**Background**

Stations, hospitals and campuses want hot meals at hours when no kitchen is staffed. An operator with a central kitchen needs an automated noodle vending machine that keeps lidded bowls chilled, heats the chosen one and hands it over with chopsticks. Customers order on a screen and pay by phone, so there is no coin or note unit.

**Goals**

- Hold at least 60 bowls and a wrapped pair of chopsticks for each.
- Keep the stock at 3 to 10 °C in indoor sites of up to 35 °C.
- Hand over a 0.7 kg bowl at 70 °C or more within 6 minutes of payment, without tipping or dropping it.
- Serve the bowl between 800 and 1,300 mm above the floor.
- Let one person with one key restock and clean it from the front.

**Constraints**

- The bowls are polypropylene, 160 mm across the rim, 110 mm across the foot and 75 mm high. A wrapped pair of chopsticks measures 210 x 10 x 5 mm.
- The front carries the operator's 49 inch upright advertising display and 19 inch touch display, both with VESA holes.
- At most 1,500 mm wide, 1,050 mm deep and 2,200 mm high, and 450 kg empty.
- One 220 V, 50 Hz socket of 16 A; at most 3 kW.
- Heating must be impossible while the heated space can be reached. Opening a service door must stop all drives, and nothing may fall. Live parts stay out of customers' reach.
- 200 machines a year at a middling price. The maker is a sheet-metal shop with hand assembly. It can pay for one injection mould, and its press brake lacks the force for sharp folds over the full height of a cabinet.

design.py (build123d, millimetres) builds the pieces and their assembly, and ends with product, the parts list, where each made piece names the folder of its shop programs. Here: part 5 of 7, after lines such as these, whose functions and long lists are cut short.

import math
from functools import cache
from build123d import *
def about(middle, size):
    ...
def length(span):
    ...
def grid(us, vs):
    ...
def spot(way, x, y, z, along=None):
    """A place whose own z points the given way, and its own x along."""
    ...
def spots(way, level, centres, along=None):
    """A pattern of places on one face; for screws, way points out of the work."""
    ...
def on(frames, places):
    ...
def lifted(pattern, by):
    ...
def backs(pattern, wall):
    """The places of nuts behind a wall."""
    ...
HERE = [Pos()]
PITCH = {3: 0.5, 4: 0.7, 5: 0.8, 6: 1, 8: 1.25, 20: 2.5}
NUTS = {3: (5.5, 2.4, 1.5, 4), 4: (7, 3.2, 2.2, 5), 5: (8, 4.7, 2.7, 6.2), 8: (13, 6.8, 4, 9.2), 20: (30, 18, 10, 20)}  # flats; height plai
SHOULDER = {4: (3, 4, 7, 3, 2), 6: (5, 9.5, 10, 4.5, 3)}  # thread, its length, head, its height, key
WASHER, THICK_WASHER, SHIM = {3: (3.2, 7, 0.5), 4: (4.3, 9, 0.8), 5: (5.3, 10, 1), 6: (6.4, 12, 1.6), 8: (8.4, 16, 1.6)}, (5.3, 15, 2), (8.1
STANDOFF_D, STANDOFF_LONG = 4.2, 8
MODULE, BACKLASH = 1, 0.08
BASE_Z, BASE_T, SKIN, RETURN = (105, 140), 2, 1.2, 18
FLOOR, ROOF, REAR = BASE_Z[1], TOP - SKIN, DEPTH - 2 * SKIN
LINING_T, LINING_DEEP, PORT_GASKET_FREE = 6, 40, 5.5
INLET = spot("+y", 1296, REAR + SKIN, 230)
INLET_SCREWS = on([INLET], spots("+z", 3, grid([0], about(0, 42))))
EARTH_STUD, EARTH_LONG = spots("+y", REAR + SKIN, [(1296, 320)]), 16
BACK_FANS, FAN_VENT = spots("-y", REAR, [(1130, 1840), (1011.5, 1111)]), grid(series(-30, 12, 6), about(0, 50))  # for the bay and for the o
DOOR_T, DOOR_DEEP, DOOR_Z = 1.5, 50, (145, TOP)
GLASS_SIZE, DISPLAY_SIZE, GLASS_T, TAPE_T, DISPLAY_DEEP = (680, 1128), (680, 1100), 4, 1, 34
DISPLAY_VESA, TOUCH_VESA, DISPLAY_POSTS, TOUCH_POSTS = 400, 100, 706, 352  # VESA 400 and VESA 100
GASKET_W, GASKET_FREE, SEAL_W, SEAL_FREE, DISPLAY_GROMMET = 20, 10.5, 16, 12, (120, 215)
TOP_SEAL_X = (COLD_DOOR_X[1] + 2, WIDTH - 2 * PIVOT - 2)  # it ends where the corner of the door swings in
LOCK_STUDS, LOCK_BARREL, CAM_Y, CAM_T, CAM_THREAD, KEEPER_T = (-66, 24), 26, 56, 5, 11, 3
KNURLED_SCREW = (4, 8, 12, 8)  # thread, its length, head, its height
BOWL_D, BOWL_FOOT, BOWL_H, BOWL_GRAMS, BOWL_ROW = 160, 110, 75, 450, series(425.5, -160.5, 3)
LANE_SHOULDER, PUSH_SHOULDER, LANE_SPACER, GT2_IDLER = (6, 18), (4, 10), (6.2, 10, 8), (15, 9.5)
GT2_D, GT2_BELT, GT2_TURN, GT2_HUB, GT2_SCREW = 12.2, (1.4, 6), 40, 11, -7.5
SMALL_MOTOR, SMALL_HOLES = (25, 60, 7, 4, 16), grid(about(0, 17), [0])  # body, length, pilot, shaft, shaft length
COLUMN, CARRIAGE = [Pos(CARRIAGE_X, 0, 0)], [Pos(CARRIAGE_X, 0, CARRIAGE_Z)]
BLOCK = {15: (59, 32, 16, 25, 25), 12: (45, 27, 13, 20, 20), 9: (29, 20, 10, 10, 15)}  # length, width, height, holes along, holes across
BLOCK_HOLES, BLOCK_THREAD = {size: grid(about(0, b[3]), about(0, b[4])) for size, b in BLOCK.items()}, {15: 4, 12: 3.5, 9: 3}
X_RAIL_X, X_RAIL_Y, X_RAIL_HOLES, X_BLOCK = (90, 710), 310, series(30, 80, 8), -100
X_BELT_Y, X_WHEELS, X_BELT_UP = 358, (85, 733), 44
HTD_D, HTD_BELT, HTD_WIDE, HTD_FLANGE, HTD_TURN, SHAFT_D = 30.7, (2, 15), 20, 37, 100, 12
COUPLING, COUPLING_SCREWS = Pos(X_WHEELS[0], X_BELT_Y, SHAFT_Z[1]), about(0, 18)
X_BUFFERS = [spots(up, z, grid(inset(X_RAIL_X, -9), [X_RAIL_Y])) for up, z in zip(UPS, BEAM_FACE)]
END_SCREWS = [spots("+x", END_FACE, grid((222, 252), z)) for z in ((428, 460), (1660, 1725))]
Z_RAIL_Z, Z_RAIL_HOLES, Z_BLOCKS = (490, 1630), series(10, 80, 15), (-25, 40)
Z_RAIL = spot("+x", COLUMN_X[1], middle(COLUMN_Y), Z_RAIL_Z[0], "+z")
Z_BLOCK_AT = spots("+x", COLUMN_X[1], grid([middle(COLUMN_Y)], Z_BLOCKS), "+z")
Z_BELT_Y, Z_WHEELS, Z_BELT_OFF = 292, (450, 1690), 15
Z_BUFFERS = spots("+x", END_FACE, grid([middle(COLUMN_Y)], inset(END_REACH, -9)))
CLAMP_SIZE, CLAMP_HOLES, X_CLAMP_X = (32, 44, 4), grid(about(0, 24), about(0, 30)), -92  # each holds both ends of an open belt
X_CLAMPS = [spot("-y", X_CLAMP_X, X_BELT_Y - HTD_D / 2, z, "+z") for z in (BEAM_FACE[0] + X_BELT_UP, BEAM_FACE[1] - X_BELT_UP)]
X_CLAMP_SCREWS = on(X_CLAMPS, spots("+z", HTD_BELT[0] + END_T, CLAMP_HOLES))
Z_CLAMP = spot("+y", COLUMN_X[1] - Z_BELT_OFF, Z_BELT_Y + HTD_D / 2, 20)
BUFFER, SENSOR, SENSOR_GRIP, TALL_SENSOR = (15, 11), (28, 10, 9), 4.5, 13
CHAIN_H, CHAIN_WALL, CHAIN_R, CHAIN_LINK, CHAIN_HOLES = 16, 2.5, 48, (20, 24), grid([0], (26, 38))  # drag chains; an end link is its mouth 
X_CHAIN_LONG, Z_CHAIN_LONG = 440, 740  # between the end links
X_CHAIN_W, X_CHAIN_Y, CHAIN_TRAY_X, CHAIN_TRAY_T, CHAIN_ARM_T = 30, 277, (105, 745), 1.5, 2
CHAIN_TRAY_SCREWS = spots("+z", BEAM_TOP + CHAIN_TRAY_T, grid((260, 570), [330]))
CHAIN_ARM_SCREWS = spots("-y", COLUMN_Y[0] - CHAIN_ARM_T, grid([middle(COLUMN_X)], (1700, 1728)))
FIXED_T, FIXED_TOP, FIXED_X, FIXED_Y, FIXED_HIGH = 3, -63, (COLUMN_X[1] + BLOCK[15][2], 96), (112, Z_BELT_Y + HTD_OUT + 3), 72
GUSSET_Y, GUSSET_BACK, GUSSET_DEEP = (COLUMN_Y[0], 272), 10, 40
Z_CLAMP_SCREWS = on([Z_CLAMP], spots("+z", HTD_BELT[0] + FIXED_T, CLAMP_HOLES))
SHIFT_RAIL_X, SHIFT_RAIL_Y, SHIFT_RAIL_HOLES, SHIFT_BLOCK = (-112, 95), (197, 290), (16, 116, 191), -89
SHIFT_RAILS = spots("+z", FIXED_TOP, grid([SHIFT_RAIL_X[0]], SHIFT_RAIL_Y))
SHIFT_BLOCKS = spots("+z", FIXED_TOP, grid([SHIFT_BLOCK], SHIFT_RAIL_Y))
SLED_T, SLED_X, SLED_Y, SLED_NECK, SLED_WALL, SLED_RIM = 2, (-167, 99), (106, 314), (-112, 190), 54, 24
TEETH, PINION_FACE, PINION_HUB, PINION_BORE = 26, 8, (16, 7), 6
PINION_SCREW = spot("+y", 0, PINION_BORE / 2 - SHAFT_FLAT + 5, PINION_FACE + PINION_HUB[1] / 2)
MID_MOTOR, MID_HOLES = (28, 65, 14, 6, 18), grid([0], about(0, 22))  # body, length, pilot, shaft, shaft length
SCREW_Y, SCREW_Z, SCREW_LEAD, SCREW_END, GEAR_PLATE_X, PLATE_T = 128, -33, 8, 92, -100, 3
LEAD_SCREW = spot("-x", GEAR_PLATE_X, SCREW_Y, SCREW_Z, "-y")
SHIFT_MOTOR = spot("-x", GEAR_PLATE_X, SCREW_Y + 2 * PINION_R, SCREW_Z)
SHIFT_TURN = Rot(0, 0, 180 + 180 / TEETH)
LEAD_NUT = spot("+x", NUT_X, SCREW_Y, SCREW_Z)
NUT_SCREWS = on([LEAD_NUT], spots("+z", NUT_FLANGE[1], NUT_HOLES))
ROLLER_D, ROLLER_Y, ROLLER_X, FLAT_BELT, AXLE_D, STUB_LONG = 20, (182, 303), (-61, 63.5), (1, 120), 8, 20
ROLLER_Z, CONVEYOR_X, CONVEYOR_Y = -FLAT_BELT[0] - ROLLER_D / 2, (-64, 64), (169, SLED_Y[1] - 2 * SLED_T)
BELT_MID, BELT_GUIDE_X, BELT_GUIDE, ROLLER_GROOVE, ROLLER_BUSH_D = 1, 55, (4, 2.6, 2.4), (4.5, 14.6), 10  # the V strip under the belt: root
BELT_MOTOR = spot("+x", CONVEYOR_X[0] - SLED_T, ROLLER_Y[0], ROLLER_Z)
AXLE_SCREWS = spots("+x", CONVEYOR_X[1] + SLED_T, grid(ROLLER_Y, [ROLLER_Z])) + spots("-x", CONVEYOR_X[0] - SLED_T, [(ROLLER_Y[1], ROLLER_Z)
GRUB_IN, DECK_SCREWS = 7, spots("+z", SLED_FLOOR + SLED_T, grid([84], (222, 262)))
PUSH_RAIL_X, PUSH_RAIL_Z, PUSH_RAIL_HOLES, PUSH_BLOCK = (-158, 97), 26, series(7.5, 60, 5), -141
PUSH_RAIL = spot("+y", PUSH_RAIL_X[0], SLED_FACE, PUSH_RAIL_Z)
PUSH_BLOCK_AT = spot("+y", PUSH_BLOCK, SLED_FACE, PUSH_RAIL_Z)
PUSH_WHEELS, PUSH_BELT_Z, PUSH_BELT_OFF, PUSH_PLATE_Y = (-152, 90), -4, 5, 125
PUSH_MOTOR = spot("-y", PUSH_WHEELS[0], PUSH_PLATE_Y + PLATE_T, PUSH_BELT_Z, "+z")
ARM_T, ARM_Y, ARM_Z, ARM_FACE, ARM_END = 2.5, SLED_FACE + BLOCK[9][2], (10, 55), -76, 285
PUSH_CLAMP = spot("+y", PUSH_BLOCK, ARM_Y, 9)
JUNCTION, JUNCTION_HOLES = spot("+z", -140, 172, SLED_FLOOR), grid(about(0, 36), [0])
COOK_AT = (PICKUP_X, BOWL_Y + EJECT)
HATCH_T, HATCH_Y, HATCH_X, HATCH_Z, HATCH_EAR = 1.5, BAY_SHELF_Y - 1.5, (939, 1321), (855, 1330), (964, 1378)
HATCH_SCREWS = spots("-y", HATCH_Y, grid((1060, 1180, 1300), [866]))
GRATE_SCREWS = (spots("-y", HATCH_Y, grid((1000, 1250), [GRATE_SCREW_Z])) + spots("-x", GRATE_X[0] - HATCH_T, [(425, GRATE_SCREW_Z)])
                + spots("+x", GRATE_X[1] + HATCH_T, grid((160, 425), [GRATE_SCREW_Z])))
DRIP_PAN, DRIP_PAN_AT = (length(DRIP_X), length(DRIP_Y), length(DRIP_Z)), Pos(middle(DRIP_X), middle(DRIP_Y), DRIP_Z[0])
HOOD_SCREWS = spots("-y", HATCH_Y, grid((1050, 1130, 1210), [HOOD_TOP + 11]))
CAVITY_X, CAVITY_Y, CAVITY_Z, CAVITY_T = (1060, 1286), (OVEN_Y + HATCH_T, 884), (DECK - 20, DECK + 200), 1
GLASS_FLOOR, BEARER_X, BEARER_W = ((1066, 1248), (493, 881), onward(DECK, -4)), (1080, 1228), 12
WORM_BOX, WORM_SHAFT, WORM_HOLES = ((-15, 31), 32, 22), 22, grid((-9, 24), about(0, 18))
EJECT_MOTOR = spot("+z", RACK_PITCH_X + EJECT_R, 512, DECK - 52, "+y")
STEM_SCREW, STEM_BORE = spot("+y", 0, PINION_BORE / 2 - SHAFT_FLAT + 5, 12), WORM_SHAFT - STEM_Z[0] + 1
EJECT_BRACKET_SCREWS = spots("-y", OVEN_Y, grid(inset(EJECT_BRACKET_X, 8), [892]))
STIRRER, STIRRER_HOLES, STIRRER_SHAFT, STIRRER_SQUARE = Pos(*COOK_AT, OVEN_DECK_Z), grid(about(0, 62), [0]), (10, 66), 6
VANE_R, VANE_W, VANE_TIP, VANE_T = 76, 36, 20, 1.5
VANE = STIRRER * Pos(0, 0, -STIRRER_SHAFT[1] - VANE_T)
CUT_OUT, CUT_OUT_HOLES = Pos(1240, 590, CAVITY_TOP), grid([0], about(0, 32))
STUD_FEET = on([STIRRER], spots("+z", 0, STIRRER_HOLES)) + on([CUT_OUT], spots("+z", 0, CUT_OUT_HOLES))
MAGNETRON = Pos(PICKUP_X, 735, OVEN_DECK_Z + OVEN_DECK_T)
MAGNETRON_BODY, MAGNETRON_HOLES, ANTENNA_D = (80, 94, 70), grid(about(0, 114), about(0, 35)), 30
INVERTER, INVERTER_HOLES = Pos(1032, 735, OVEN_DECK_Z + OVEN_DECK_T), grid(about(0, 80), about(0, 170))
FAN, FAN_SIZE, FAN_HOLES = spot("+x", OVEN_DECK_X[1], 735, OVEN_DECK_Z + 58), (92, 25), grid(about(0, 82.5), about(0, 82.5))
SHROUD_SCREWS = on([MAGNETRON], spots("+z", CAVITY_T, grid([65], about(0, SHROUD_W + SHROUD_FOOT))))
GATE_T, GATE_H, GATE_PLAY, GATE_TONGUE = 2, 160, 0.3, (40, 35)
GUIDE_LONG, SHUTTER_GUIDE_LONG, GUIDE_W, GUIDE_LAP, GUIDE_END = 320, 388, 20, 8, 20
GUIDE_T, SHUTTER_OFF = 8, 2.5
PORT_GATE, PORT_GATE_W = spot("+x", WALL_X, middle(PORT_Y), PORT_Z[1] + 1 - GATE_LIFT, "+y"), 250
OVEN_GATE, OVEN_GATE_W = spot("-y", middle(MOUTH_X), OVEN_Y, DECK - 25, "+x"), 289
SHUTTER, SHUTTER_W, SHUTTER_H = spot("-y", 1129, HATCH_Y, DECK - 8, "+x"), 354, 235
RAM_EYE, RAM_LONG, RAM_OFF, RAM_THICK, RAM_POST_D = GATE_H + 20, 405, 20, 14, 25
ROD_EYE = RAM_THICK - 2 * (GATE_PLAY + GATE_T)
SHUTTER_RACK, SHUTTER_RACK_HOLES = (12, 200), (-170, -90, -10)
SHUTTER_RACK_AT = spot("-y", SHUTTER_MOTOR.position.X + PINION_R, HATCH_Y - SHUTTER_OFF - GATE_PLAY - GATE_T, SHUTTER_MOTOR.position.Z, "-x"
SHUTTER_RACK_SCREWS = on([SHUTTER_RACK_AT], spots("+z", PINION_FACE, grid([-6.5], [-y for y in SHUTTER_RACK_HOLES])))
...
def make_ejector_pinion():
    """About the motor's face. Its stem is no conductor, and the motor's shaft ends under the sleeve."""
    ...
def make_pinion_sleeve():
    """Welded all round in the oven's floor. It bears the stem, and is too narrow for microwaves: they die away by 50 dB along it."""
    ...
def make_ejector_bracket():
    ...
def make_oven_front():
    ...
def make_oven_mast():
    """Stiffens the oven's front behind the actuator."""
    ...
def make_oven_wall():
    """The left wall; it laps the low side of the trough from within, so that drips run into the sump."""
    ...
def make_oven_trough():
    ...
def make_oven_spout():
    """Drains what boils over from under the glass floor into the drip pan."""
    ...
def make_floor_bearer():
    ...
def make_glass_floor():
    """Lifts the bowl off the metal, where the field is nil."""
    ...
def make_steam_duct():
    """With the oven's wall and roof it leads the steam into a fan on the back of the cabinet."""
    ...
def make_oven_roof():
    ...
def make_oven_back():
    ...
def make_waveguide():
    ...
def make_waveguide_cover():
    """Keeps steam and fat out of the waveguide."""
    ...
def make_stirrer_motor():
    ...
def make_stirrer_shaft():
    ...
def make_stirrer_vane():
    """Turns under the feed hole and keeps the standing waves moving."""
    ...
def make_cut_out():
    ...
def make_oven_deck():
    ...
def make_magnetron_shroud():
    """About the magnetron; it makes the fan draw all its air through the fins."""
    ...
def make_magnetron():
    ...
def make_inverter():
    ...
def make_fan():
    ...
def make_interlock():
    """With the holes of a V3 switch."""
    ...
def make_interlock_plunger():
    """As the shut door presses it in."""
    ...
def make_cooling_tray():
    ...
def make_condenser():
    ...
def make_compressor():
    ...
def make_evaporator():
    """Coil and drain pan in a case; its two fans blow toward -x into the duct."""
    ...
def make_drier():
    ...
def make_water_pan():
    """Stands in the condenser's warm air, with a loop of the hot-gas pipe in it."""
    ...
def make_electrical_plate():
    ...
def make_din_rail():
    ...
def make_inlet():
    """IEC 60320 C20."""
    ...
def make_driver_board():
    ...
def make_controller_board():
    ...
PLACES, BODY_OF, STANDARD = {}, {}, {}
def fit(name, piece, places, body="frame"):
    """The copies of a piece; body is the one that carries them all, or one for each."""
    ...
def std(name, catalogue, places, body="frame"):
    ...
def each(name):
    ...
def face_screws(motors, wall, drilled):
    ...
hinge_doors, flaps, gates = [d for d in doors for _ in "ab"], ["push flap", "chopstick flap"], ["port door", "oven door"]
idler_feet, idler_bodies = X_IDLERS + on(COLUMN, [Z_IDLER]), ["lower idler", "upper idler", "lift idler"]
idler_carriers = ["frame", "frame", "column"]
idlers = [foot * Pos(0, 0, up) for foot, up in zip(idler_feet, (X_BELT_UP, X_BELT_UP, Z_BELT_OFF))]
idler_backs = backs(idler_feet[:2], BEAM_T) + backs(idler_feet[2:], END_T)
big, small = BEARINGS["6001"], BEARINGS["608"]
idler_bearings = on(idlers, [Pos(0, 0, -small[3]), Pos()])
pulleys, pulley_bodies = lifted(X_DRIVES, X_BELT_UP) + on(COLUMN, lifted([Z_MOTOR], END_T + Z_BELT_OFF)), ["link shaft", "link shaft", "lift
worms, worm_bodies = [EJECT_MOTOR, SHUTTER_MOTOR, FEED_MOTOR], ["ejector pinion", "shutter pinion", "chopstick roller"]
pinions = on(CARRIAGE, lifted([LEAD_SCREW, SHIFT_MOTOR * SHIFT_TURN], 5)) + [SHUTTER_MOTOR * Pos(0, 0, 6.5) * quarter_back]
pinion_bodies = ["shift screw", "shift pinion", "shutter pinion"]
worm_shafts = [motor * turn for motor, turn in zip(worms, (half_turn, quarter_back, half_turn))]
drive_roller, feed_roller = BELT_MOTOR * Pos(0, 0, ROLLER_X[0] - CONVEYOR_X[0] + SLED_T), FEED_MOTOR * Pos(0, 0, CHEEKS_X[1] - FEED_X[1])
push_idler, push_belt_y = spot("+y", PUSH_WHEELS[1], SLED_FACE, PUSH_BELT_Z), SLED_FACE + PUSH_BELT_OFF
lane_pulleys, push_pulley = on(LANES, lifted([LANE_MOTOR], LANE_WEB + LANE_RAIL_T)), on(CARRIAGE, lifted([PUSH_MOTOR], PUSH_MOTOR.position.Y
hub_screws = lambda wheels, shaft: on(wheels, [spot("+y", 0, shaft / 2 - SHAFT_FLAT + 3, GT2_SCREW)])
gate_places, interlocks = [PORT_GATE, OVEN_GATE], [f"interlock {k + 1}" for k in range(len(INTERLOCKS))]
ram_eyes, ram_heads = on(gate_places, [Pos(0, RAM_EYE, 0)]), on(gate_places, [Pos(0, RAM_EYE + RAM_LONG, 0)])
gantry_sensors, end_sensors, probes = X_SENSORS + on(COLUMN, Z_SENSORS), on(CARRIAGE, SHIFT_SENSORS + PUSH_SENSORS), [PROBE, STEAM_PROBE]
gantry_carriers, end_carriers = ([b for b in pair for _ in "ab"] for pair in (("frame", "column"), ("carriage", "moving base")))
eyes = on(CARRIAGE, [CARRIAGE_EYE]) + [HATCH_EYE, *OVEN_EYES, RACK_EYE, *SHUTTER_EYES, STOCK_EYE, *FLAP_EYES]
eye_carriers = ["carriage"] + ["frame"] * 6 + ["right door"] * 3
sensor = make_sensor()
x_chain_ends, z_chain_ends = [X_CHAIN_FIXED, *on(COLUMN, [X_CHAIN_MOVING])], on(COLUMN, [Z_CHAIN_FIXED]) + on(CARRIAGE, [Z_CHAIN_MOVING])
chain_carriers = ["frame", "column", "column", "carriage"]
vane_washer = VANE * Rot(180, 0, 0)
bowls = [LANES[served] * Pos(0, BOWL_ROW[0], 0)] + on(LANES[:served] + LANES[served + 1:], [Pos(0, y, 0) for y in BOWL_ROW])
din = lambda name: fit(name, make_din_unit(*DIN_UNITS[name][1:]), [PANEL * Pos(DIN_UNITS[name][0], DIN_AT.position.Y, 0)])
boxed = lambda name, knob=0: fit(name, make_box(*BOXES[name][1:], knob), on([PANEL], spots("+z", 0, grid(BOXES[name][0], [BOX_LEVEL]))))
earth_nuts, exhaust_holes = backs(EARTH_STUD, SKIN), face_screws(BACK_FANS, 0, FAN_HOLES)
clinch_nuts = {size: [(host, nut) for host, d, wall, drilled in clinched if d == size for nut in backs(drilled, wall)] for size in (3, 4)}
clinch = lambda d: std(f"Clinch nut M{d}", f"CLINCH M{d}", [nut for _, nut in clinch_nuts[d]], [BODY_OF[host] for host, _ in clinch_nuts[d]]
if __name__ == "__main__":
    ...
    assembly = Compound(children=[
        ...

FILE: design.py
        *std("Traverse idler bolt", "ISO4762 M8x80", lifted(idlers[:2], small[3] + SHIM[2])),  # Traverse idler bolt
        *std("Lift idler bolt", "ISO4762 M8x40", lifted(idlers[2:], small[3] + SHIM[2]), "column"),  # Lift idler bolt
        *std("Idler washer", "ISO7089 M8", idler_backs, idler_carriers),  # Idler washer
        *std("Idler nut", "ISO10511 M8", lifted(idler_backs, WASHER[8][2]), idler_carriers),  # Idler nut
        *fit("Idler wheel", make_idler_wheel(), idlers, idler_bodies),  # Idler wheel
        *fit("Idler bearing outer", make_ring(small[1] + 0.06, *small[2:]), idler_bearings, [b for b in idler_bodies for _ in "ab"]),  # Idler bearing outer
        *fit("Idler bearing inner", make_ring(*small[:2], small[3]), idler_bearings, [b for b in idler_carriers for _ in "ab"]),  # Idler bearing inner
        *fit("Traverse belt", make_belt(length(X_WHEELS), HTD_D, HTD_BELT), pulleys[:2]),  # Traverse belt
        *fit("Lift belt", make_belt(length(Z_WHEELS), HTD_D, HTD_BELT), idlers[2:], "column"),  # Lift belt
        *fit("Belt clamp", make_belt_clamp(), on(COLUMN, X_CLAMPS) + on(CARRIAGE, [Z_CLAMP]), ["column", "column", "carriage"]),  # Belt clamp
        *std("Belt clamp screw", "ISO7380 M4x10", on(COLUMN, X_CLAMP_SCREWS) + on(CARRIAGE, Z_CLAMP_SCREWS), ["column"] * 8 + ["carriage"] * 4),  # Belt clamp screw
        *fit("Buffer", make_buffer(), X_BUFFERS[0] + X_BUFFERS[1] + on(COLUMN, Z_BUFFERS), ["frame"] * 4 + ["column"] * 2),  # Buffer
        *fit("Column", make_column(), COLUMN, "column"),  # Column
        *fit("Column foot", make_column_foot(), COLUMN, "column"),  # Column foot
        *fit("Column head", make_column_head(), COLUMN, "column"),  # Column head
        *std("Column screw", "ISO4762 M5x12", on(COLUMN, END_SCREWS[0] + END_SCREWS[1]), "column"),  # Column screw
        *fit("Lift rail", make_rail(15, length(Z_RAIL_Z), Z_RAIL_HOLES), on(COLUMN, [Z_RAIL]), "column"),  # Lift rail
        *std("Lift rail screw", "ISO4762 M3x12", on(COLUMN, rail_screws([Z_RAIL], 15, Z_RAIL_HOLES)), "column"),  # Lift rail screw
        *fit("Lift block", make_rail_block(15), on(CARRIAGE, Z_BLOCK_AT), "carriage"),  # Lift block
        *std("Lift block screw", "ISO4762 M3x6", on(CARRIAGE, block_screws(Z_BLOCK_AT, 15, FIXED_T)), "carriage"),  # Lift block screw
        *fit("Chain tray", make_chain_tray(), HERE),  # Chain tray
        *fit("Chain arm", make_chain_arm(), COLUMN, "column"),  # Chain arm
        *std("Chain tray screw", "ISO7380 M4x10", CHAIN_TRAY_SCREWS),  # Chain tray screw
        *std("Chain arm screw", "ISO7380 M4x6", on(COLUMN, CHAIN_ARM_SCREWS), "column"),  # Chain arm screw
        *fit("Traverse chain end", make_chain_end(X_CHAIN_W), x_chain_ends, chain_carriers[:2]),  # Traverse chain end
        *fit("Lift chain end", make_chain_end(CHAIN_H), z_chain_ends, chain_carriers[2:]),  # Lift chain end
        *std("Chain screw", "ISO7380 M3x6", chain_screws(x_chain_ends + z_chain_ends), [b for b in chain_carriers for _ in CHAIN_HOLES]),  # Chain screw

        *fit("Fixed base", make_fixed_base(), CARRIAGE, "carriage"),  # Fixed base
        *fit("Gusset", make_gusset(), on(CARRIAGE, [Pos(0, y, 0) for y in GUSSET_Y]), "carriage"),  # Gusset
        *fit("Shift rail", make_rail(12, length(SHIFT_RAIL_X), SHIFT_RAIL_HOLES), on(CARRIAGE, SHIFT_RAILS), "carriage"),  # Shift rail
        *std("Shift rail screw", "ISO4762 M3x8", on(CARRIAGE, rail_screws(SHIFT_RAILS, 12, SHIFT_RAIL_HOLES)), "carriage"),  # Shift rail screw
        *fit("Shift block", make_rail_block(12), on(CARRIAGE, SHIFT_BLOCKS), "moving base"),  # Shift block
        *std("Shift block screw", "ISO7380 M3x5", on(CARRIAGE, block_screws(SHIFT_BLOCKS, 12, SLED_T)), "moving base"),  # Shift block screw
        *fit("Moving base", make_moving_base(), CARRIAGE, "moving base"),  # Moving base
        *fit("Gear plate", make_gear_plate(), CARRIAGE, "moving base"),  # Gear plate
        *fit("Pusher plate", make_pusher_plate(), CARRIAGE, "moving base"),  # Pusher plate
        *fit("Motor cheek", make_motor_cheek(), CARRIAGE, "moving base"),  # Motor cheek
        *fit("Belt bed", make_belt_bed(), CARRIAGE, "moving base"),  # Belt bed
        *fit("Side deck", make_side_deck(), CARRIAGE, "moving base"),  # Side deck
        *std("Side deck screw", "ISO7380 M4x6", on(CARRIAGE, DECK_SCREWS), "moving base"),  # Side deck screw
        *fit("Shift motor", make_gear_motor(MID_MOTOR, MID_HOLES), on(CARRIAGE, [SHIFT_MOTOR]), "moving base"),  # Shift motor
        *fit("Shift motor shaft", make_motor_shaft(*MID_MOTOR[3:]), on(CARRIAGE, [SHIFT_MOTOR * SHIFT_TURN]), "shift pinion"),  # Shift motor shaft
        *fit("Carriage motor", make_gear_motor(MID_MOTOR, MID_HOLES), on(CARRIAGE, [BELT_MOTOR]), "moving base"),  # Carriage motor
        *fit("Carriage motor shaft", make_motor_shaft(*MID_MOTOR[3:]), on(CARRIAGE, [BELT_MOTOR]), "drive roller"),  # Carriage motor shaft

        *fit("Pusher motor", make_gear_motor(SMALL_MOTOR, SMALL_HOLES), on(CARRIAGE, [PUSH_MOTOR]), "moving base"),  # Pusher motor
        *fit("Pusher motor shaft", make_motor_shaft(*SMALL_MOTOR[3:]), on(CARRIAGE, [PUSH_MOTOR]), "pusher pulley"),  # Pusher motor shaft
        *std("Carriage motor screw", "ISO7380 M3x6", on(CARRIAGE, face_screws([SHIFT_MOTOR], PLATE_T, MID_HOLES) + face_screws([PUSH_MOTOR], PLATE_T, SMALL_HOLES) + face_screws([BELT_MOTOR], SLED_T, MID_HOLES)), "moving base"),  # Carriage motor screw
        *fit("Screw bush", make_screw_bush(), on(CARRIAGE, [LEAD_SCREW]), "moving base"),  # Screw bush
        *fit("Lead screw", make_lead_screw(), on(CARRIAGE, [LEAD_SCREW]), "shift screw"),  # Lead screw
        *fit("Lead nut", make_lead_nut(), on(CARRIAGE, [LEAD_NUT]), "carriage"),  # Lead nut
        *std("Lead nut screw", "ISO4762 M3x8", on(CARRIAGE, NUT_SCREWS), "carriage"),  # Lead nut screw
        *fit("Pinion", make_pinion(), pinions, pinion_bodies),  # Pinion
        *std("Pinion set screw", "ISO4026 M4x5", on(pinions, [PINION_SCREW]), pinion_bodies),  # Pinion set screw
        *fit("Drive roller", make_drive_roller(), on(CARRIAGE, [drive_roller]), "drive roller"),  # Drive roller
        *fit("Roller bush", make_ring(AXLE_D + 0.06, ROLLER_BUSH_D, STUB_LONG), on(CARRIAGE, lifted([drive_roller], length(ROLLER_X) - STUB_LONG)), "drive roller"),  # Roller bush
        *std("Roller set screw", "ISO4026 M4x6", on(CARRIAGE, [drive_roller * spot("+y", 0, 8.5, GRUB_IN)]), "drive roller"),  # Roller set screw
        *fit("Tail roller", make_tail_roller(), on(CARRIAGE, [spot("+x", CONVEYOR_X[0] + 0.5, ROLLER_Y[1], ROLLER_Z)]), "tail roller"),  # Tail roller
        *fit("Tail axle", make_tail_axle(), on(CARRIAGE, [spot("+x", CONVEYOR_X[0], ROLLER_Y[1], ROLLER_Z)]), "moving base"),  # Tail axle
        *fit("Stub axle", make_stub_axle(), on(CARRIAGE, [spot("-x", CONVEYOR_X[1], ROLLER_Y[0], ROLLER_Z)]), "moving base"),  # Stub axle
        *std("Axle screw", "ISO7380 M4x8", on(CARRIAGE, AXLE_SCREWS), "moving base"),  # Axle screw
        *fit("Carriage belt", make_carriage_belt(), on(CARRIAGE, [spot("+x", BELT_MID, ROLLER_Y[0], ROLLER_Z)]), "moving base"),  # Carriage belt
        *fit("Pusher rail", make_rail(9, length(PUSH_RAIL_X), PUSH_RAIL_HOLES), on(CARRIAGE, [PUSH_RAIL]), "moving base"),  # Pusher rail
        *std("Pusher rail screw", "ISO4762 M3x8", on(CARRIAGE, rail_screws([PUSH_RAIL], 9, PUSH_RAIL_HOLES)), "moving base"),  # Pusher rail screw
        *fit("Pusher block", make_rail_block(9), on(CARRIAGE, [PUSH_BLOCK_AT]), "pusher arm"),  # Pusher block
        *fit("Pusher arm", make_pusher_arm(), CARRIAGE, "pusher arm"),  # Pusher arm
        *fit("Pusher clamp", make_pusher_clamp(), on(CARRIAGE, [PUSH_CLAMP]), "pusher arm"),  # Pusher clamp
        *std("Pusher arm screw", "ISO7380 M3x5", on(CARRIAGE, block_screws([PUSH_BLOCK_AT], 9, ARM_T)), "pusher arm"),  # Pusher arm screw
        *std("Pusher clamp screw", "ISO7380 M3x8", on(CARRIAGE, lifted([PUSH_CLAMP], ARM_T)), "pusher arm"),  # Pusher clamp screw
        *fit("Pusher pulley", make_gt2_pulley(SMALL_MOTOR[3]), push_pulley, "pusher pulley"),  # Pusher pulley
        *std("Pusher set screw", "ISO4026 M3x3", hub_screws(push_pulley, SMALL_MOTOR[3]), "pusher pulley"),  # Pusher set screw
        *fit("Pusher idler", make_gt2_idler(PUSH_SHOULDER[0]), on(CARRIAGE, lifted([push_idler], PUSH_BELT_OFF)), "pusher idler"),  # Pusher idler
        *fit("Pusher idler screw", make_shoulder_screw(*PUSH_SHOULDER), on(CARRIAGE, [push_idler]), "moving base"),  # Pusher idler screw
        *std("Pusher idler nut", "ISO4035 M3", on(CARRIAGE, backs([push_idler], SLED_T)), "moving base"),  # Pusher idler nut
        *fit("Pusher belt", make_belt(length(PUSH_WHEELS), GT2_D, GT2_BELT), on(CARRIAGE, [spot("+y", PUSH_WHEELS[0], push_belt_y, PUSH_BELT_Z)]), "moving base"),  # Pusher belt
        *fit("Junction box", make_junction_box(), on(CARRIAGE, [JUNCTION]), "moving base"),  # Junction box
        *std("Junction screw", "ISO7380 M3x6", on(CARRIAGE, face_screws([JUNCTION], 2, JUNCTION_HOLES)), "moving base"),  # Junction screw

        *fit("Port door", make_port_door(), [PORT_GATE], "port door"),  # Port door
        *fit("Port door foam", make_port_door_foam(), [PORT_GATE], "port door"),  # Port door foam
        *fit("Port door cover", make_port_door_cover(), [PORT_GATE], "port door"),  # Port door cover
        *fit("Oven door", make_oven_door(), [OVEN_GATE], "oven door"),  # Oven door
        *fit("Inner choke", make_inner_choke(), [OVEN_GATE], "oven door"),  # Inner choke
        *fit("Outer choke", make_outer_choke(), [OVEN_GATE], "oven door"),  # Outer choke
        *fit("Striker", make_striker(), HERE, "oven door"),  # Striker
        *fit("Gate guide", make_gate_guide(), guide_places(PORT_GATE, PORT_GATE_W) + guide_places(OVEN_GATE, OVEN_GATE_W)),  # Gate guide
        *fit("Shutter guide", make_shutter_guide(), guide_places(SHUTTER, SHUTTER_W, SHUTTER_GUIDE_LONG)),  # Shutter guide
        *std("Guide screw", "TAPPING 4.2x16", guide_screws(PORT_GATE, PORT_GATE_W) + oven_guide_screws() + guide_screws(SHUTTER, SHUTTER_W, SHUTTER_GUIDE_LONG, GUIDE_T + SHUTTER_OFF)),  # Guide screw
        *fit("Actuator post", make_actuator_post(), ram_heads + lifted(ram_eyes, GATE_PLAY + GATE_T), ["frame"] * 2 + gates),  # Actuator post
        *fit("Door actuator", make_ram_body(), lifted(ram_heads, RAM_OFF)),  # Door actuator
        *fit("Door actuator rod", make_ram_rod(), lifted(ram_eyes, RAM_OFF), gates),  # Door actuator rod
        *std("Actuator screw", "ISO7380 M6x25", lifted(ram_heads, RAM_OFF + RAM_THICK / 2)),  # Actuator screw
        *std("Rod screw", "ISO7380 M6x20", lifted(ram_eyes, RAM_OFF + ROD_EYE / 2), gates),  # Rod screw
        *fit("Shutter", make_shutter(), [SHUTTER], "shutter"),  # Shutter
        *fit("Shutter rack", make_shutter_rack(), [SHUTTER_RACK_AT], "shutter"),  # Shutter rack
        *std("Rack screw", "ISO7380 M3x12", SHUTTER_RACK_SCREWS, "shutter"),  # Rack screw
        *fit("Worm motor", make_worm_motor(), worms, ["frame", "frame", "right door"]),  # Worm motor
        *fit("Worm motor shaft", make_motor_shaft(PINION_BORE, WORM_SHAFT), worm_shafts, worm_bodies),  # Worm motor shaft
        *std("Worm motor screw", "ISO7380 M3x6", face_screws(worms, HATCH_T, WORM_HOLES), ["frame"] * 8 + ["right door"] * 4),  # Worm motor screw
        *fit("Hatch front", make_hatch_front(), HERE),  # Hatch front
        *std("Hatch screw", "TAPPING 4.2x9.5", HATCH_SCREWS),  # Hatch screw
        *fit("Hatch base", make_hatch_base(), HERE),  # Hatch base
        *fit("Drip pan", make_drip_pan(), [DRIP_PAN_AT]),  # Drip pan
        *fit("Grate", make_grate(), HERE),  # Grate
        *std("Grate screw", "TAPPING 4.2x9.5", GRATE_SCREWS),  # Grate screw
        *fit("Hatch rack guide", make_hatch_rack_guide(), HERE),  # Hatch rack guide
        *fit("Hood", make_hood(), HERE),  # Hood
        *std("Hood screw", "ISO7380 M3x5", HOOD_SCREWS),  # Hood screw
        *fit("Ejector", make_ejector(), HERE, "ejector"),  # Ejector
        *fit("Ejector pinion", make_ejector_pinion(), worm_shafts[:1], "ejector pinion"),  # Ejector pinion
        *std("Stem set screw", "ISO4026 M4x5", on(worm_shafts[:1], [STEM_SCREW]), "ejector pinion"),  # Stem set screw
        *fit("Pinion sleeve", make_pinion_sleeve(), [EJECT_MOTOR]),  # Pinion sleeve
        *fit("Ejector bracket", make_ejector_bracket(), HERE),  # Ejector bracket
        *std("Ejector bracket screw", "ISO7380 M4x6", EJECT_BRACKET_SCREWS),  # Ejector bracket screw
        *fit("Oven rack guide", make_oven_rack_guide(), HERE),  # Oven rack guide
        *fit("Oven front", make_oven_front(), HERE),  # Oven front
        *fit("Oven mast", make_oven_mast(), HERE),  # Oven mast
        *fit("Oven trough", make_oven_trough(), HERE),  # Oven trough
        *fit("Oven wall", make_oven_wall(), HERE),  # Oven wall
        *fit("Oven roof", make_oven_roof(), HERE),  # Oven roof
        *fit("Oven back", make_oven_back(), HERE),  # Oven back
        *fit("Oven spout", make_oven_spout(), HERE),  # Oven spout
        *fit("Floor bearer", make_floor_bearer(), [Pos(x, 0, 0) for x in BEARER_X]),  # Floor bearer
        *fit("Glass floor", make_glass_floor(), HERE),  # Glass floor
        *fit("Steam duct", make_steam_duct(), HERE),  # Steam duct
        *fit("Waveguide", make_waveguide(), HERE),  # Waveguide
        *fit("Waveguide cover", make_waveguide_cover(), [Pos(*COOK_AT, CAVITY_Z[1])]),  # Waveguide cover
        *fit("Stirrer motor", make_stirrer_motor(), [STIRRER]),  # Stirrer motor
        *fit("Stirrer motor shaft", make_stirrer_shaft(), [STIRRER], "stirrer"),  # Stirrer motor shaft
        *fit("Stirrer vane", make_stirrer_vane(), [VANE], "stirrer"),  # Stirrer vane
        *std("Vane washer", "ISO7089 M4", [vane_washer], "stirrer"),  # Vane washer
        *std("Vane screw", "ISO7380 M4x8", lifted([vane_washer], WASHER[4][2]), "stirrer"),  # Vane screw
        *fit("Cavity cut-out", make_cut_out(), [CUT_OUT]),  # Cavity cut-out
        *std("Oven stud", "STUD M3x8", lifted(STUD_FEET, -CAVITY_T)),  # Oven stud
        *std("Oven stud nut", "ISO4032 M3", lifted(STUD_FEET, EAR_T)),  # Oven stud nut
        *fit("Oven deck", make_oven_deck(), HERE),  # Oven deck
        *fit("Magnetron", make_magnetron(), [MAGNETRON]),  # Magnetron
        *fit("Inverter", make_inverter(), [INVERTER]),  # Inverter
        *std("Oven deck screw", "ISO7380 M4x6", face_screws([MAGNETRON], 2, MAGNETRON_HOLES) + face_screws([INVERTER], 2, INVERTER_HOLES)),  # Oven deck screw
        *fit("Magnetron shroud", make_magnetron_shroud(), [MAGNETRON]),  # Magnetron shroud
        *std("Shroud screw", "TAPPING 4.2x9.5", SHROUD_SCREWS),  # Shroud screw
        *fit("Oven fan", make_fan(), [FAN, *BACK_FANS]),  # Oven fan
        *std("Fan screw", "ISO7380 M4x30", face_screws([FAN], FAN_SIZE[1], FAN_HOLES) + backs(exhaust_holes, SKIN)),  # Fan screw
        *std("Fan nut", "ISO4032 M4", lifted(exhaust_holes, FAN_SIZE[1])),  # Fan nut
        *fit("Interlock switch", make_interlock(), INTERLOCKS),  # Interlock switch
        *fit("Interlock plunger", make_interlock_plunger(), INTERLOCKS, interlocks),  # Interlock plunger
        *std("Interlock pair screw", "ISO4762 M3x25", face_screws(INTERLOCKS[1:2], INTERLOCK_SIZE[2], INTERLOCK_HOLES)),  # Interlock pair screw
        *std("Interlock screw", "ISO7380 M3x14", face_screws(INTERLOCKS[2:], INTERLOCK_SIZE[2], INTERLOCK_HOLES)),  # Interlock screw
        *fit("Switch guard", make_switch_guard(), HERE),  # Switch guard

        *fit("Cooling tray", make_cooling_tray(), HERE),  # Cooling tray
        *std("Tray screw", "TAPPING 4.2x9.5", TRAY_SCREWS),  # Tray screw
        *fit("Condenser", make_condenser(), [CONDENSER]),  # Condenser
        *std("Condenser screw", "TAPPING 4.2x9.5", face_screws([CONDENSER], 2, CONDENSER_HOLES)),  # Condenser screw
        *fit("Compressor", make_compressor(), [COMPRESSOR]),  # Compressor
        *std("Compressor nut", "CLINCH M6", on([COMPRESSOR], spots("-z", -TRAY_T, COMPRESSOR_HOLES))),  # Compressor nut
        *std("Compressor screw", "ISO4762 M6x25", face_screws([COMPRESSOR], 15, COMPRESSOR_HOLES)),  # Compressor screw
        *fit("Filter-drier", make_drier(), [DRIER]),  # Filter-drier
        *std("Drier screw", "TAPPING 4.2x9.5", face_screws([DRIER], 2, [DRIER_FOOT])),  # Drier screw
        *fit("Evaporator", make_evaporator(), [EVAPORATOR]),  # Evaporator
        *std("Evaporator screw", "ISO7380 M5x8", face_screws(EVAPORATOR_MOUNTS, 2, EVAPORATOR_HOLES)),  # Evaporator screw
        *fit("Water pan", make_water_pan(), [WATER_PAN_AT]),  # Water pan

        *fit("Electrical plate", make_electrical_plate(), [PANEL]),  # Electrical plate
        *std("Plate screw", "TAPPING 4.2x9.5", PANEL_SCREWS),  # Plate screw
        *fit("DIN rail", make_din_rail(), [PANEL * DIN_AT]),  # DIN rail
        *std("DIN rail screw", "TAPPING 4.2x9.5", face_screws([PANEL * DIN_AT], 1, DIN_HOLES)),  # DIN rail screw
        *din("Terminal block"),  # Terminal block
        *din("Cooling relay"),  # Cooling relay
        *din("Oven timer"),  # Oven timer
        *din("12 V supply"),  # 12 V supply
        *din("24 V supply"),  # 24 V supply
        *din("Contactor"),  # Contactor
        *din("Mains filter"),  # Mains filter
        *din("Breaker"),  # Breaker
        *boxed("Stepper drive"),  # Stepper drive
        *boxed("Screen computer"),  # Screen computer
        *boxed("Modem"),  # Modem
        *boxed("Stop button", 40),  # Stop button
        *std("Unit screw", "TAPPING 4.2x9.5", on([PANEL], BOX_SCREWS)),  # Unit screw
        *fit("Driver board", make_driver_board(), on([PANEL], DRIVERS)),  # Driver board
        *fit("Controller board", make_controller_board(), [PANEL * CONTROLLER]),  # Controller board
        *std("Standoff", "STANDOFF M3x8", on([PANEL], lifted(BOARD_SCREWS, -BOARD_T - STANDOFF_LONG))),  # Standoff
        *std("Board screw", "ISO7380 M3x6", on([PANEL], BOARD_SCREWS)),  # Board screw
        *fit("Mains inlet", make_inlet(), [INLET]),  # Mains inlet
        *std("Inlet screw", "TAPPING 4.2x9.5", INLET_SCREWS),  # Inlet screw
        *std("Earth stud", f"ISO7380 M5x{EARTH_LONG}", EARTH_STUD),  # Earth stud
        *std("Earth nut", "ISO4032 M5", earth_nuts + lifted(earth_nuts, NUTS[5][1] + WASHER[5][2])),  # Earth nut
        *std("Earth washer", "ISO7089 M5", lifted(earth_nuts, NUTS[5][1])),  # Earth washer
        *fit("Gantry sensor", make_sensor(TALL_SENSOR), gantry_sensors, gantry_carriers),  # Gantry sensor
        *fit("Proximity sensor", sensor, end_sensors, end_carriers),  # Proximity sensor
        *fit("Photo sensor", sensor, eyes, eye_carriers),  # Photo sensor
        *fit("Temperature sensor", sensor, probes),  # Temperature sensor
        *std("Sensor screw", "ISO4762 M3x8", lifted(gantry_sensors + end_sensors + eyes + probes, SENSOR_GRIP), gantry_carriers + end_carriers + eye_carriers + ["frame"] * 2),  # Sensor screw
        *clinch(3),  # Clinch nut M3
        *clinch(4),  # Clinch nut M4
        *fit("Bowl", make_bowl(), bowls, ["bowl"] + ["stock"] * (len(bowls) - 1)),  # Bowl
    ])

    # ============================================================ pieces
    ORANGE, GREY = "#ff6d00 paint", "#d9dbdc paint"
    STEEL, PLATE, GALVANISED, STAINLESS, ACETAL, ALUMINIUM = "steel DC01", "mild steel S235", "galvanised steel DX51D", "stainless steel 304", "acetal (POM)", "aluminium 6063-T6"
    made_of = [
        (STEEL, ORANGE, ["Base", "Side", "Back", "Service cover", "Oven cover", "Roof", "Partition", "Store floor", "Bay shelf", "Bulkhead", "Panel angle", "Keeper", "Left door", "Right door",
                         "Stile", "Latch stile", "Screen post"]),
        (PLATE, ORANGE, ["Foot channel", "Hinge block", "Bottom hinge", "Stay post", "Stay pivot", "Tapped strip", "Hinge packer"]),
        (PLATE, "#a3d292 paint", ["Top hinge"]),
        (PLATE, "zinc steel", ["Stay", "Long stay", "Beam bracket", "Display bar", "Touch bar", "Lock cam", "Motor bracket", "Column foot", "Column head"]),
        (STEEL, GREY, ["Shelf", "Divider", "Lane rail"]),
        (GALVANISED, "zinc steel", ["Left liner", "Right liner", "Back liner", "Floor liner", "Roof liner", "Post", "Runner", "Air duct", "Pedestal", "Hanger",
                                    "Cold door", "Door liner", "Cooling tray", "Electrical plate", "Chain tray", "Chain arm", "Magnetron shroud"]),
        (STAINLESS, STAINLESS, ["Hinge pin", "Flap pin", "Flap collar", "Feeder case", "Magazine", "Magazine back", "Magazine lid", "Wiper bar", "Chopstick chute",
                                "Fixed base", "Gusset", "Moving base", "Gear plate", "Pusher plate", "Motor cheek", "Belt bed", "Side deck", "Pusher arm", "Port door", "Port door cover",
                                "Oven door", "Inner choke", "Outer choke", "Striker", "Actuator post", "Hatch front", "Hatch base", "Grate", "Hatch rack guide", "Hood",
                                "Oven front", "Oven mast", "Oven trough", "Oven wall", "Oven roof", "Oven back", "Oven rack guide", "Pinion sleeve", "Ejector bracket", "Oven spout", "Floor bearer",
                                "Steam duct", "Waveguide", "Oven deck", "Switch guard"]),
        (STAINLESS, "#eeeeee paint", ["Push flap", "Chopstick flap", "Flap carrier"]),
        ("aluminium 5052-H32", "aluminium", ["Shutter", "Stirrer vane"]),
        ("hardened shaft steel", "chrome", ["Link shaft"]),
        ("stainless steel 303", STAINLESS, ["Tail axle", "Stub axle"]),
        ("stainless spring steel 301", STAINLESS, ["Flap spring"]),
        ("phosphor bronze", "phosphor bronze", ["Hinge bush", "Screw bush"]),
        (ALUMINIUM, "aluminium", ["Lower beam", "Upper beam", "Column"]),
        ("aluminium 6061-T6", "aluminium", ["Bearing housing", "Pulley spacer", "Traverse spacer", "Lift spacer", "Idler wheel", "Drive roller"]),
        (ACETAL, "#f0efe8 plastic", ["Feed roller", "Tail roller", "Gate guide", "Shutter guide"]),
        (ACETAL, "#2f6fb5 plastic", ["Pusher"]),
        ("PP", "#f0efe8 plastic", ["Ejector", "Drip pan", "Water pan"]),
        ("PPSU", "#c9a45c plastic", ["Ejector pinion"]),
        ("silicone", "#e6e6e0 plastic", ["Wiper"]),
        ("PVC", "#f0efe8 plastic", ["Port lining", "Port jamb"]),
        ("foam", "#e8d9a0 plastic", ["Port door foam"]),
        ("foam", "black rubber", ["Vent filter"]),
        ("rubber EPDM", "black rubber", ["Glass tape", "Touch tape"]),
        ("FR4", "green", ["Driver board", "Controller board"]),
    ]
    pieces = {name: dict(folder=name.lower().replace(" ", "_"), material=material, finish=finish) for material, finish, names in made_of for name in names}
    pieces.update({name: dict(bought=catalogue) for name, catalogue in STANDARD.items()})
    for name in ("Clinch nut M3", "Clinch nut M4", "Oven stud", "Wiper stud"):  # the hardened kind, sold for stainless sheet
        pieces[name].update(material="stainless steel 420", finish="stainless steel 420")

    def thread(male, d, start, end):
        return {"male": male, "d": d, "pitch": PITCH[d], "from": list(start), "to": list(end)}

    def tapped(d, centres, z0, z1):
        return [thread(False, d, (*c, z0), (*c, z1)) for c in centres]

    def buy(names, sold_as, material, finish, grams=None, threads=None, **more):
        """The first name takes the mass and the threads; a second is the unit's moving part."""
        first, *moving = names.split(", ")
        pieces[first] = dict(bought=sold_as, material=material, finish=finish, **({"grams": grams} if grams else {}), **({"threads": threads} if threads else {}), **more)
        pieces.update({name: dict(bought=sold_as, material=STAINLESS, finish="chrome") for name in moving})

    BLACK, METAL = "#26282b plastic", "zinc steel"
    block_threads = lambda size: tapped(3, BLOCK_HOLES[size], BLOCK[size][2], BLOCK[size][2] - BLOCK_THREAD[size])
    buy("Weld nut", "weld nut M20", PLATE, METAL, threads=tapped(20, [(0, 0)], 0, 18))
    buy("Foot", "levelling foot M20 x 110, pad 75", PLATE, "chrome", threads=[thread(True, 20, (0, 0, 36), (0, 0, FLOOR - 6))])
    buy("Insulation", "two-part resin for rigid insulation, poured in place", "rigid polyurethane", "#e8d9a0 plastic", 9800)
    buy("Door insulation", "two-part resin for rigid insulation, poured in place in the door", "rigid polyurethane", "#e8d9a0 plastic", 2300)
    buy("Wall bush", "cable bush 50 x 47 with sealing putty", "PVC", BLACK)
    buy("Drain bush", "drain sleeve 24 x 53", "PVC", BLACK)
    buy("Grommet", "cable grommet 24", "rubber EPDM", "black rubber")
    buy("Door gasket", f"magnetic refrigerator door gasket {GASKET_W} x {GASKET_FREE}", "TPE", "#8b8e91 plastic", 700)
    for name, long in (("Door seal", length(DOOR_Z)), ("Top door seal", length(TOP_SEAL_X))):
        buy(name, f"self-adhesive hollow rubber wedge profile {SEAL_W} x {SEAL_FREE}, {long} long", "rubber EPDM", "black rubber", round(0.06 * long))
    buy("Port gasket", f"self-adhesive hollow rubber D profile {LINING_T} x {PORT_GASKET_FREE}, flocked for sliding doors", "rubber EPDM", "black rubber", 15)
    buy("Glass", "toughened glass 680 x 1128 x 4", "glass", "clear")
    buy("Display", "49 inch open-frame LCD display 12 V 70 W", "plastic", "#3d3f45 plastic", 11500, tapped(6, grid(about(0, DISPLAY_VESA), about(0, DISPLAY_VESA)), DISPLAY_DEEP, DISPLAY_DEEP - 10))
    buy("Touchscreen", "19 inch open-frame touch display 12 V 20 W", "plastic", "#c4dcee plastic", 3600,
        tapped(4, grid(about(0, TOUCH_VESA), about(0, TOUCH_VESA)), DISPLAY_DEEP + GLASS_T, DISPLAY_DEEP + GLASS_T - 10))
    buy("Lock housing, Lock handle", "vending T-handle quarter-turn lock", "zinc", "chrome", threads=[thread(True, 5, (x, 0, 0), (x, 0, -12)) for x in LOCK_STUDS])
    pieces["Lock handle"]["threads"] = [thread(True, 8, (0, 0, 0.2 - CAM_Y - CAM_T), (0, 0, -CAM_THREAD - CAM_Y - CAM_T))]
    buy("Door switch", "door safety switch 24 V 5 A", "PA6", "#c8281e plastic", 45)
    size, reach, head, high = KNURLED_SCREW
    buy("Magazine screw", f"knurled screw M{size} x {reach}, head {head} x {high}", STAINLESS, STAINLESS, threads=[thread(True, size, (0, 0, 0), (0, 0, -reach))])
    buy("Lane motor, Lane motor shaft", "DC gear motor 25 mm 24 V 5 W 100:1 with Hall encoder", PLATE, METAL, 100, tapped(3, SMALL_HOLES, 0, -6))
    buy("Shift motor, Shift motor shaft", "DC gear motor 28 mm 24 V 15 W 30:1 with Hall encoder", PLATE, METAL, 170, tapped(3, MID_HOLES, 0, -6))
    buy("Carriage motor, Carriage motor shaft", "DC gear motor 28 mm 24 V 10 W 50:1 with Hall encoder", PLATE, METAL, 170, tapped(3, MID_HOLES, 0, -6))
    buy("Pusher motor, Pusher motor shaft", "DC gear motor 25 mm 24 V 5 W 75:1 with Hall encoder", PLATE, METAL, 100, tapped(3, SMALL_HOLES, 0, -6))
    buy("Stirrer motor, Stirrer motor shaft", "synchronous stirrer motor 220 V 4 W, 30 rpm, with ceramic shaft", PLATE, METAL, 90)
    pieces["Stirrer motor shaft"].update(material="ceramic", finish="#f2f0e6 plastic", grams=20, threads=tapped(4, [(0, 0)], 0.2 - STIRRER_SHAFT[1] - VANE_T, 9.2 - STIRRER_SHAFT[1] - VANE_T))
    buy("Worm motor, Worm motor shaft", "DC worm gear motor 24 V 12 W 50:1, self-locking, with Hall encoder", "zinc", METAL, 180, tapped(3, WORM_HOLES, 0, -6))
    buy("Traverse motor, Traverse motor shaft", "NEMA 23 closed-loop stepper motor 2.2 N m 24 V 4 A", PLATE, BLACK, 1200)
    buy("Lift motor, Lift motor shaft", "NEMA 23 closed-loop stepper motor 2.2 N m 24 V 4 A with power-off brake and 3:1 planetary gearbox", PLATE, BLACK, 2400)
    buy("Door actuator, Door actuator rod", "linear actuator 24 V 20 W, 100 N, 150 stroke, with end switches that signal and a Hall encoder", "aluminium 6061-T6", "aluminium", 480)
    bore = SMALL_MOTOR[3]
    for name in ("Lane pulley", "Pusher pulley"):
        buy(name, f"GT2 pulley 20 teeth, bore {bore}", "aluminium 6061-T6", "aluminium", threads=[thread(False, 3, (0, bore / 2, GT2_SCREW), (0, GT2_HUB / 2, GT2_SCREW))])
    buy("Gantry pulley", "HTD 5M pulley 20 teeth, bore 12", "aluminium 6061-T6", "aluminium", threads=[thread(False, 5, (0, SHAFT_D / 2, 0), (0, HTD_D / 2, 0))])

    buy("Coupling", "jaw coupling 25 x 30, bores 8 and 12", "aluminium 6061-T6", "aluminium", threads=[thread(False, 4, (0, d / 2, z), (0, 12.5, z)) for d, z in zip((SHAFT_D, 8), COUPLING_SCREWS)])
    buy("Lane belt", "GT2 timing belt 6 x 1056", "rubber CR", "black rubber")
    buy("Pusher belt", "GT2 timing belt 6 x 526", "rubber CR", "black rubber")
    buy("Traverse belt", "HTD 5M timing belt 15 x 1400, open, its ends joined in the clamp", "rubber CR", "black rubber")
    buy("Lift belt", "HTD 5M timing belt 15 x 2585, open, its ends joined in the clamp", "rubber CR", "black rubber")
    buy("Carriage belt", "food-grade flat conveyor belt 120 x 305 with a V guide strip 4 x 2.4", "TPU", "#2e8b57 plastic")
    buy("Belt clamp", "toothed clamp plate for HTD 5M belt 15", "aluminium 6061-T6", "aluminium", threads=tapped(4, CLAMP_HOLES, HTD_BELT[0], -CLAMP_SIZE[2]))
    buy("Pusher clamp", "toothed clamp block for GT2 belt 6", "aluminium 6061-T6", "aluminium", threads=tapped(3, [(0, 0)], 0, -6))
    buy("Pinion", f"spur gear module {MODULE}, {TEETH} teeth, face {PINION_FACE}, bore {PINION_BORE}, with hub", "stainless steel 303", STAINLESS,
        threads=[thread(False, 4, *[(0, d / 2, PINION_SCREW.position.Z) for d in (PINION_BORE, PINION_HUB[0])])])
    buy("Shutter rack", f"gear rack module {MODULE}, {PINION_FACE} x {SHUTTER_RACK[0]} x {SHUTTER_RACK[1]}, with fixing holes", ACETAL, "#f0efe8 plastic")
    buy("Lane idler spacer", "round spacer {} x {} x {}".format(*LANE_SPACER), "PA6", "#f2f0e6 plastic")
    for name, (d, long) in (("Lane idler", LANE_SHOULDER), ("Pusher idler", PUSH_SHOULDER)):
        size, reach, *_ = SHOULDER[d]
        buy(name, f"smooth flanged idler pulley for GT2, plain bore {d}", ACETAL, "#f0efe8 plastic")
        buy(f"{name} screw", f"shoulder screw {d} x {long} M{size}", STAINLESS, STAINLESS, threads=[thread(True, size, (0, 0, 0), (0, 0, -reach))])
    for axis, size, long in (("Traverse", 15, length(X_RAIL_X)), ("Lift", 15, length(Z_RAIL_Z)), ("Shift", 12, length(SHIFT_RAIL_X)), ("Pusher", 9, length(PUSH_RAIL_X))):
        buy(f"{axis} block, {axis} rail", f"linear guide MGN{size} x {long}", "stainless steel 420", STAINLESS, threads=block_threads(size))
    for name, number in (("Shaft", "6001"), ("Idler", "608")):
        pieces.update({f"{name} bearing {ring}": dict(bought=f"BEARING {number}") for ring in ("inner", "outer")})
    buy("Idler shim", "shim ring 8 x 12 x 0.5", STAINLESS, STAINLESS)
    buy("Beam washer", "thick washer DIN 7349 M5", PLATE, METAL)
    buy("Roller bush", "plain bush 8 x 10 x 20, dry running, food grade", ACETAL, "#2f6fb5 plastic")
    for name, wide, long in (("Traverse", X_CHAIN_W, X_CHAIN_LONG), ("Lift", CHAIN_H, Z_CHAIN_LONG)):
        buy(f"{name} chain end", f"end link of a drag chain {CHAIN_H} x {wide}, R {CHAIN_R}, {long} long", "PA6-GF30", BLACK)
    buy("Lead nut, Lead screw", "lead screw Tr8 x 8 with flange nut", "brass C360", "brass")
    buy("Buffer", "rubber buffer 15 x 11 M4", "rubber NR", "black rubber", threads=[thread(True, 4, (0, 0, 0), (0, 0, -4))])
    buy("Shelf plug", "keyed panel connector 20 poles 24 V 3 A", "PA6", "#f2f0e6 plastic", threads=tapped(3, grid(about(0, 30), [0]), 0, 6))
    buy("Lane switch, Lane switch button", "micro switch 24 V 1 A, travel 2.5", "PA6", BLACK)
    buy("Junction box", "connector box 20 poles 24 V 3 A", "PA6", BLACK)
    buy("Magnetron", "magnetron 2450 MHz 1000 W with thermal cut-out", PLATE, METAL, 800)
    buy("Inverter", "magnetron inverter supply 220 V 1500 W", "plastic", "#3f5a48 plastic", 750)
    buy("Oven fan", "fan 92 mm 24 V 3 W", "PBT-GF30", BLACK, 100)
    buy("Interlock switch, Interlock plunger", "sealed plunger switch 250 V 16 A, travel 4", "PBT-GF30", BLACK)
    buy("Waveguide cover", "mica waveguide cover 100 x 64 x 0.4", "mica", "#b8ab8c plastic", 7)
    buy("Glass floor", f"glass-ceramic plate {length(GLASS_FLOOR[0])} x {length(GLASS_FLOOR[1])} x {length(GLASS_FLOOR[2])}", "glass", "#e9ecef plastic")
    buy("Cavity cut-out", "thermal cut-out 250 V 16 A, 120 C, reset by hand, with thermal fuse", "PPS-GF40", METAL, 10)
    buy("Condenser", "finned condenser with fan 220 V 35 W", "aluminium 6061-T6", "#55595d paint", 5500)
    buy("Compressor", "hermetic compressor R134a 220 V 370 W with overload protector, on rubber mounts", PLATE, "#1c1d1f paint", 11500)
    buy("Filter-drier", "filter-drier 19 x 100 for R134a, with its clip", "copper", "copper", 45)
    buy("Evaporator", "evaporator unit with two fans 220 V 20 W, defrost sensor and drain pan", "aluminium 6061-T6", "aluminium", 6500)
    buy("DIN rail", "DIN rail 35 x 7.5", GALVANISED, METAL)
    buy("Terminal block", "terminal block with fuses and earth terminals 16 A, DIN rail clip", "PA6", "#9aa0a4 plastic", 120)
    buy("Cooling relay", "relay 250 V 16 A, coil 24 V, DIN rail clip", "PA6", "#3b6fb0 plastic", 80)
    buy("Oven timer", "time relay 250 V 16 A, coil 24 V, opens after 5 minutes, DIN rail clip", "PA6", "#3b6fb0 plastic", 90)
    buy("12 V supply", "power supply 220 V to 12 V 120 W, DIN rail clip", "aluminium 6061-T6", "aluminium", 600)
    buy("24 V supply", "power supply 220 V to 24 V 240 W, DIN rail clip", "aluminium 6061-T6", "aluminium", 1000)
    buy("Contactor", "contactor 4 poles 25 A, coil 24 V, DIN rail clip", "PA6", "#e8e8e4 plastic", 350)
    buy("Mains filter", "mains filter 250 V 16 A, DIN rail clip", PLATE, METAL, 280)
    buy("Breaker", "residual-current circuit breaker and main switch 16 A 30 mA, DIN rail clip", "PA6", "#e8e8e4 plastic", 200)
    buy("Stepper drive", "closed-loop stepper driver 24 V 5 A", "aluminium 6061-T6", BLACK, 280)
    buy("Screen computer", "Android computer 12 V 10 W", "aluminium 6061-T6", "#3a3d42 paint", 350)
    buy("Modem", "cellular modem 12 V 3 W", "aluminium 6061-T6", "#2b4a78 paint", 130)
    buy("Stop button", "emergency stop button in a box, 24 V 5 A", "PC", "#d8281e plastic", 150)
    buy("Mains inlet", "mains inlet IEC C20 250 V 16 A", "PA6", BLACK)
    buy("Proximity sensor", "inductive proximity sensor 24 V, range 8", "PBT-GF30", "#e0a020 plastic")
    buy("Gantry sensor", "inductive proximity sensor 24 V, range 8, 13 high", "PBT-GF30", "#e0a020 plastic")
    buy("Photo sensor", "photoelectric sensor 24 V", "PBT-GF30", BLACK)
    buy("Temperature sensor", "temperature sensor NTC 10k", "PBT-GF30", BLACK)
    buy("Bowl", "lidded bowl of noodles 160 x 75", "PP", "#b3261e plastic", BOWL_GRAMS, prop=True)

    # ============================================================ joins
    def copies(*names):
        """Names with a number are copies; the others stand for all copies of that piece."""
        return [c for name in names for c in (each(name) if name in PLACES else [name])]

    def some(name, first, last=None):
        return each(name)[first - 1:last or first]

    def share(name, k, among):
        """The k-th of so many equal shares of a piece's copies."""
        count = len(PLACES[name]) // among
        return each(name)[k * count:(k + 1) * count]

    def join(kind, these, those):
        """Joins the first list to the second in equal shares."""
        these, those = (copies(*([v] if isinstance(v, str) else v)) for v in (these, those))
        count = len(these) // len(those)
        return [[a, those[k // count], kind] for k, a in enumerate(these)]

    joins = [j for these, those in [  # spot welds on laps, TIG on edges and round posts
        ("Weld nut", some("Foot channel", 1, 2)), (["Foot channel", "Bottom hinge", "Side", "Partition", "Back", "Stay post"], "Base"), (some("Hinge pin", 1, 2), "Bottom hinge"),
        (some("Hinge pin", 3, 4), "Top hinge"), (["Side", "Partition"], "Back"), (["Side", "Hinge packer"], "Roof"),
        (["Store floor", "Bay shelf", "Bulkhead", "Panel angle-1", "Keeper", "Actuator post-1"], "Partition"), ("Store floor", "Side-1"), (["Bay shelf", "Bulkhead", "Panel angle-2"], "Side-2"),
        (["Left liner", "Right liner", "Back liner", "Pedestal", "Air duct", *some("Post", 1, 2)], "Floor liner"), (["Left liner", "Right liner", "Hanger", *some("Post", 1, 2)], "Roof liner"),
        (["Back liner", *some("Post", 3, 4)], "Right liner"), (["Back liner", "Air duct"], "Left liner"), ("Runner", ["Post-1", "Post-3"]), ("Runner", ["Post-2", "Post-4"]),
        (["Stile"], "Left door"), ("Hinge block", ["Left door", "Right door"]), ("Stay pivot", ["Left door", "Right door"]), ("Screen post", ["Left door", "Right door"]),
        (["Tapped strip", "Latch stile"], "Right door"), ("Door liner", "Cold door"), ("Chopstick chute", "Feeder case"), ("Magazine", "Magazine back"),
        (["Push flap", "Chopstick flap"], "Flap carrier"),
        ("Divider", "Shelf"), ("Lane rail", "Shelf"), ("Gusset", "Fixed base"), (["Gear plate", "Pusher plate", "Motor cheek"], "Moving base"), ("Belt bed", "Motor cheek"),
        (some("Actuator post", 3, 4), ["Port door", "Oven door"]), (["Inner choke", "Outer choke"], "Oven door"), ("Striker", "Outer choke"),
        (["Hatch front", "Oven front"], "Hatch base"), ("Hatch rack guide", "Grate"), (["Oven trough", "Oven wall", "Oven roof", "Oven mast", "Actuator post-2"], "Oven front"),
        (["Oven wall", "Oven roof", "Oven back", "Oven rack guide", "Pinion sleeve", "Oven spout", "Floor bearer"], "Oven trough"), (["Oven roof", "Oven back", "Steam duct"], "Oven wall"),
        (["Waveguide", "Oven deck", "Steam duct"], "Oven roof"), ("Oven deck", "Waveguide")] for j in join("weld", these, those)]
    joins += [j for these, those in [
        (["Side-1", "Back", "Partition", "Store floor", "Left liner", "Right liner", "Back liner", "Floor liner", "Roof liner", "Port lining", "Port jamb", "Wall bush", "Drain bush"], "Insulation"),
        (["Port lining", "Port jamb"], "Right liner"), (["Port lining", "Port jamb"], "Port gasket"),
        (["Cold door", "Door liner"], "Door insulation"), ("Door gasket", "Cold door"), ("Door seal", "Side-2"), ("Top door seal", "Roof"), (["Port door", "Port door cover"], "Port door foam"),
        (["Left door", "Glass"], "Glass tape"), ("Touch tape", "Right door"),
        ("Waveguide cover", "Oven roof"), ("Filter magnet", "Vent filter")] for j in join("glue", these, those)]
    joins += [j for these, those in [
        ("Pedestal nut", "Pedestal"), ("Hanger nut", "Hanger"), ("Compressor nut", "Cooling tray"), ("Standoff", "Electrical plate"), ("Hinge bush", "Hinge block"),
        ("Grommet", ["Cold door", "Partition", "Partition", "Bulkhead"]), ("Screw bush", "Gear plate"), ("Roller bush", "Drive roller"), ("Beam bracket nut", "Beam bracket"),
        ("Oven stud", ["Waveguide", "Oven roof"]), ("Wiper stud", "Magazine back"),
        ("Shaft bearing outer", "Bearing housing"), ("Shaft bearing inner", "Link shaft"), ("Idler bearing outer", "Idler wheel")] for j in join("press", these, those)]
    clinched_in = [[f"Clinch nut M{d}-{k + 1}", host, "press"] for d, nuts in clinch_nuts.items() for k, (host, _) in enumerate(nuts)]
    joins += clinched_in + join("clamp", list(DIN_UNITS), "DIN rail") + join("magnet", "Filter magnet", "Right door")
    joins += join("rests", ["Water pan", "Drip pan", "Magazine lid", "Glass floor", "Glass floor"], ["Cooling tray", "Hatch base", "Magazine", "Floor bearer"])
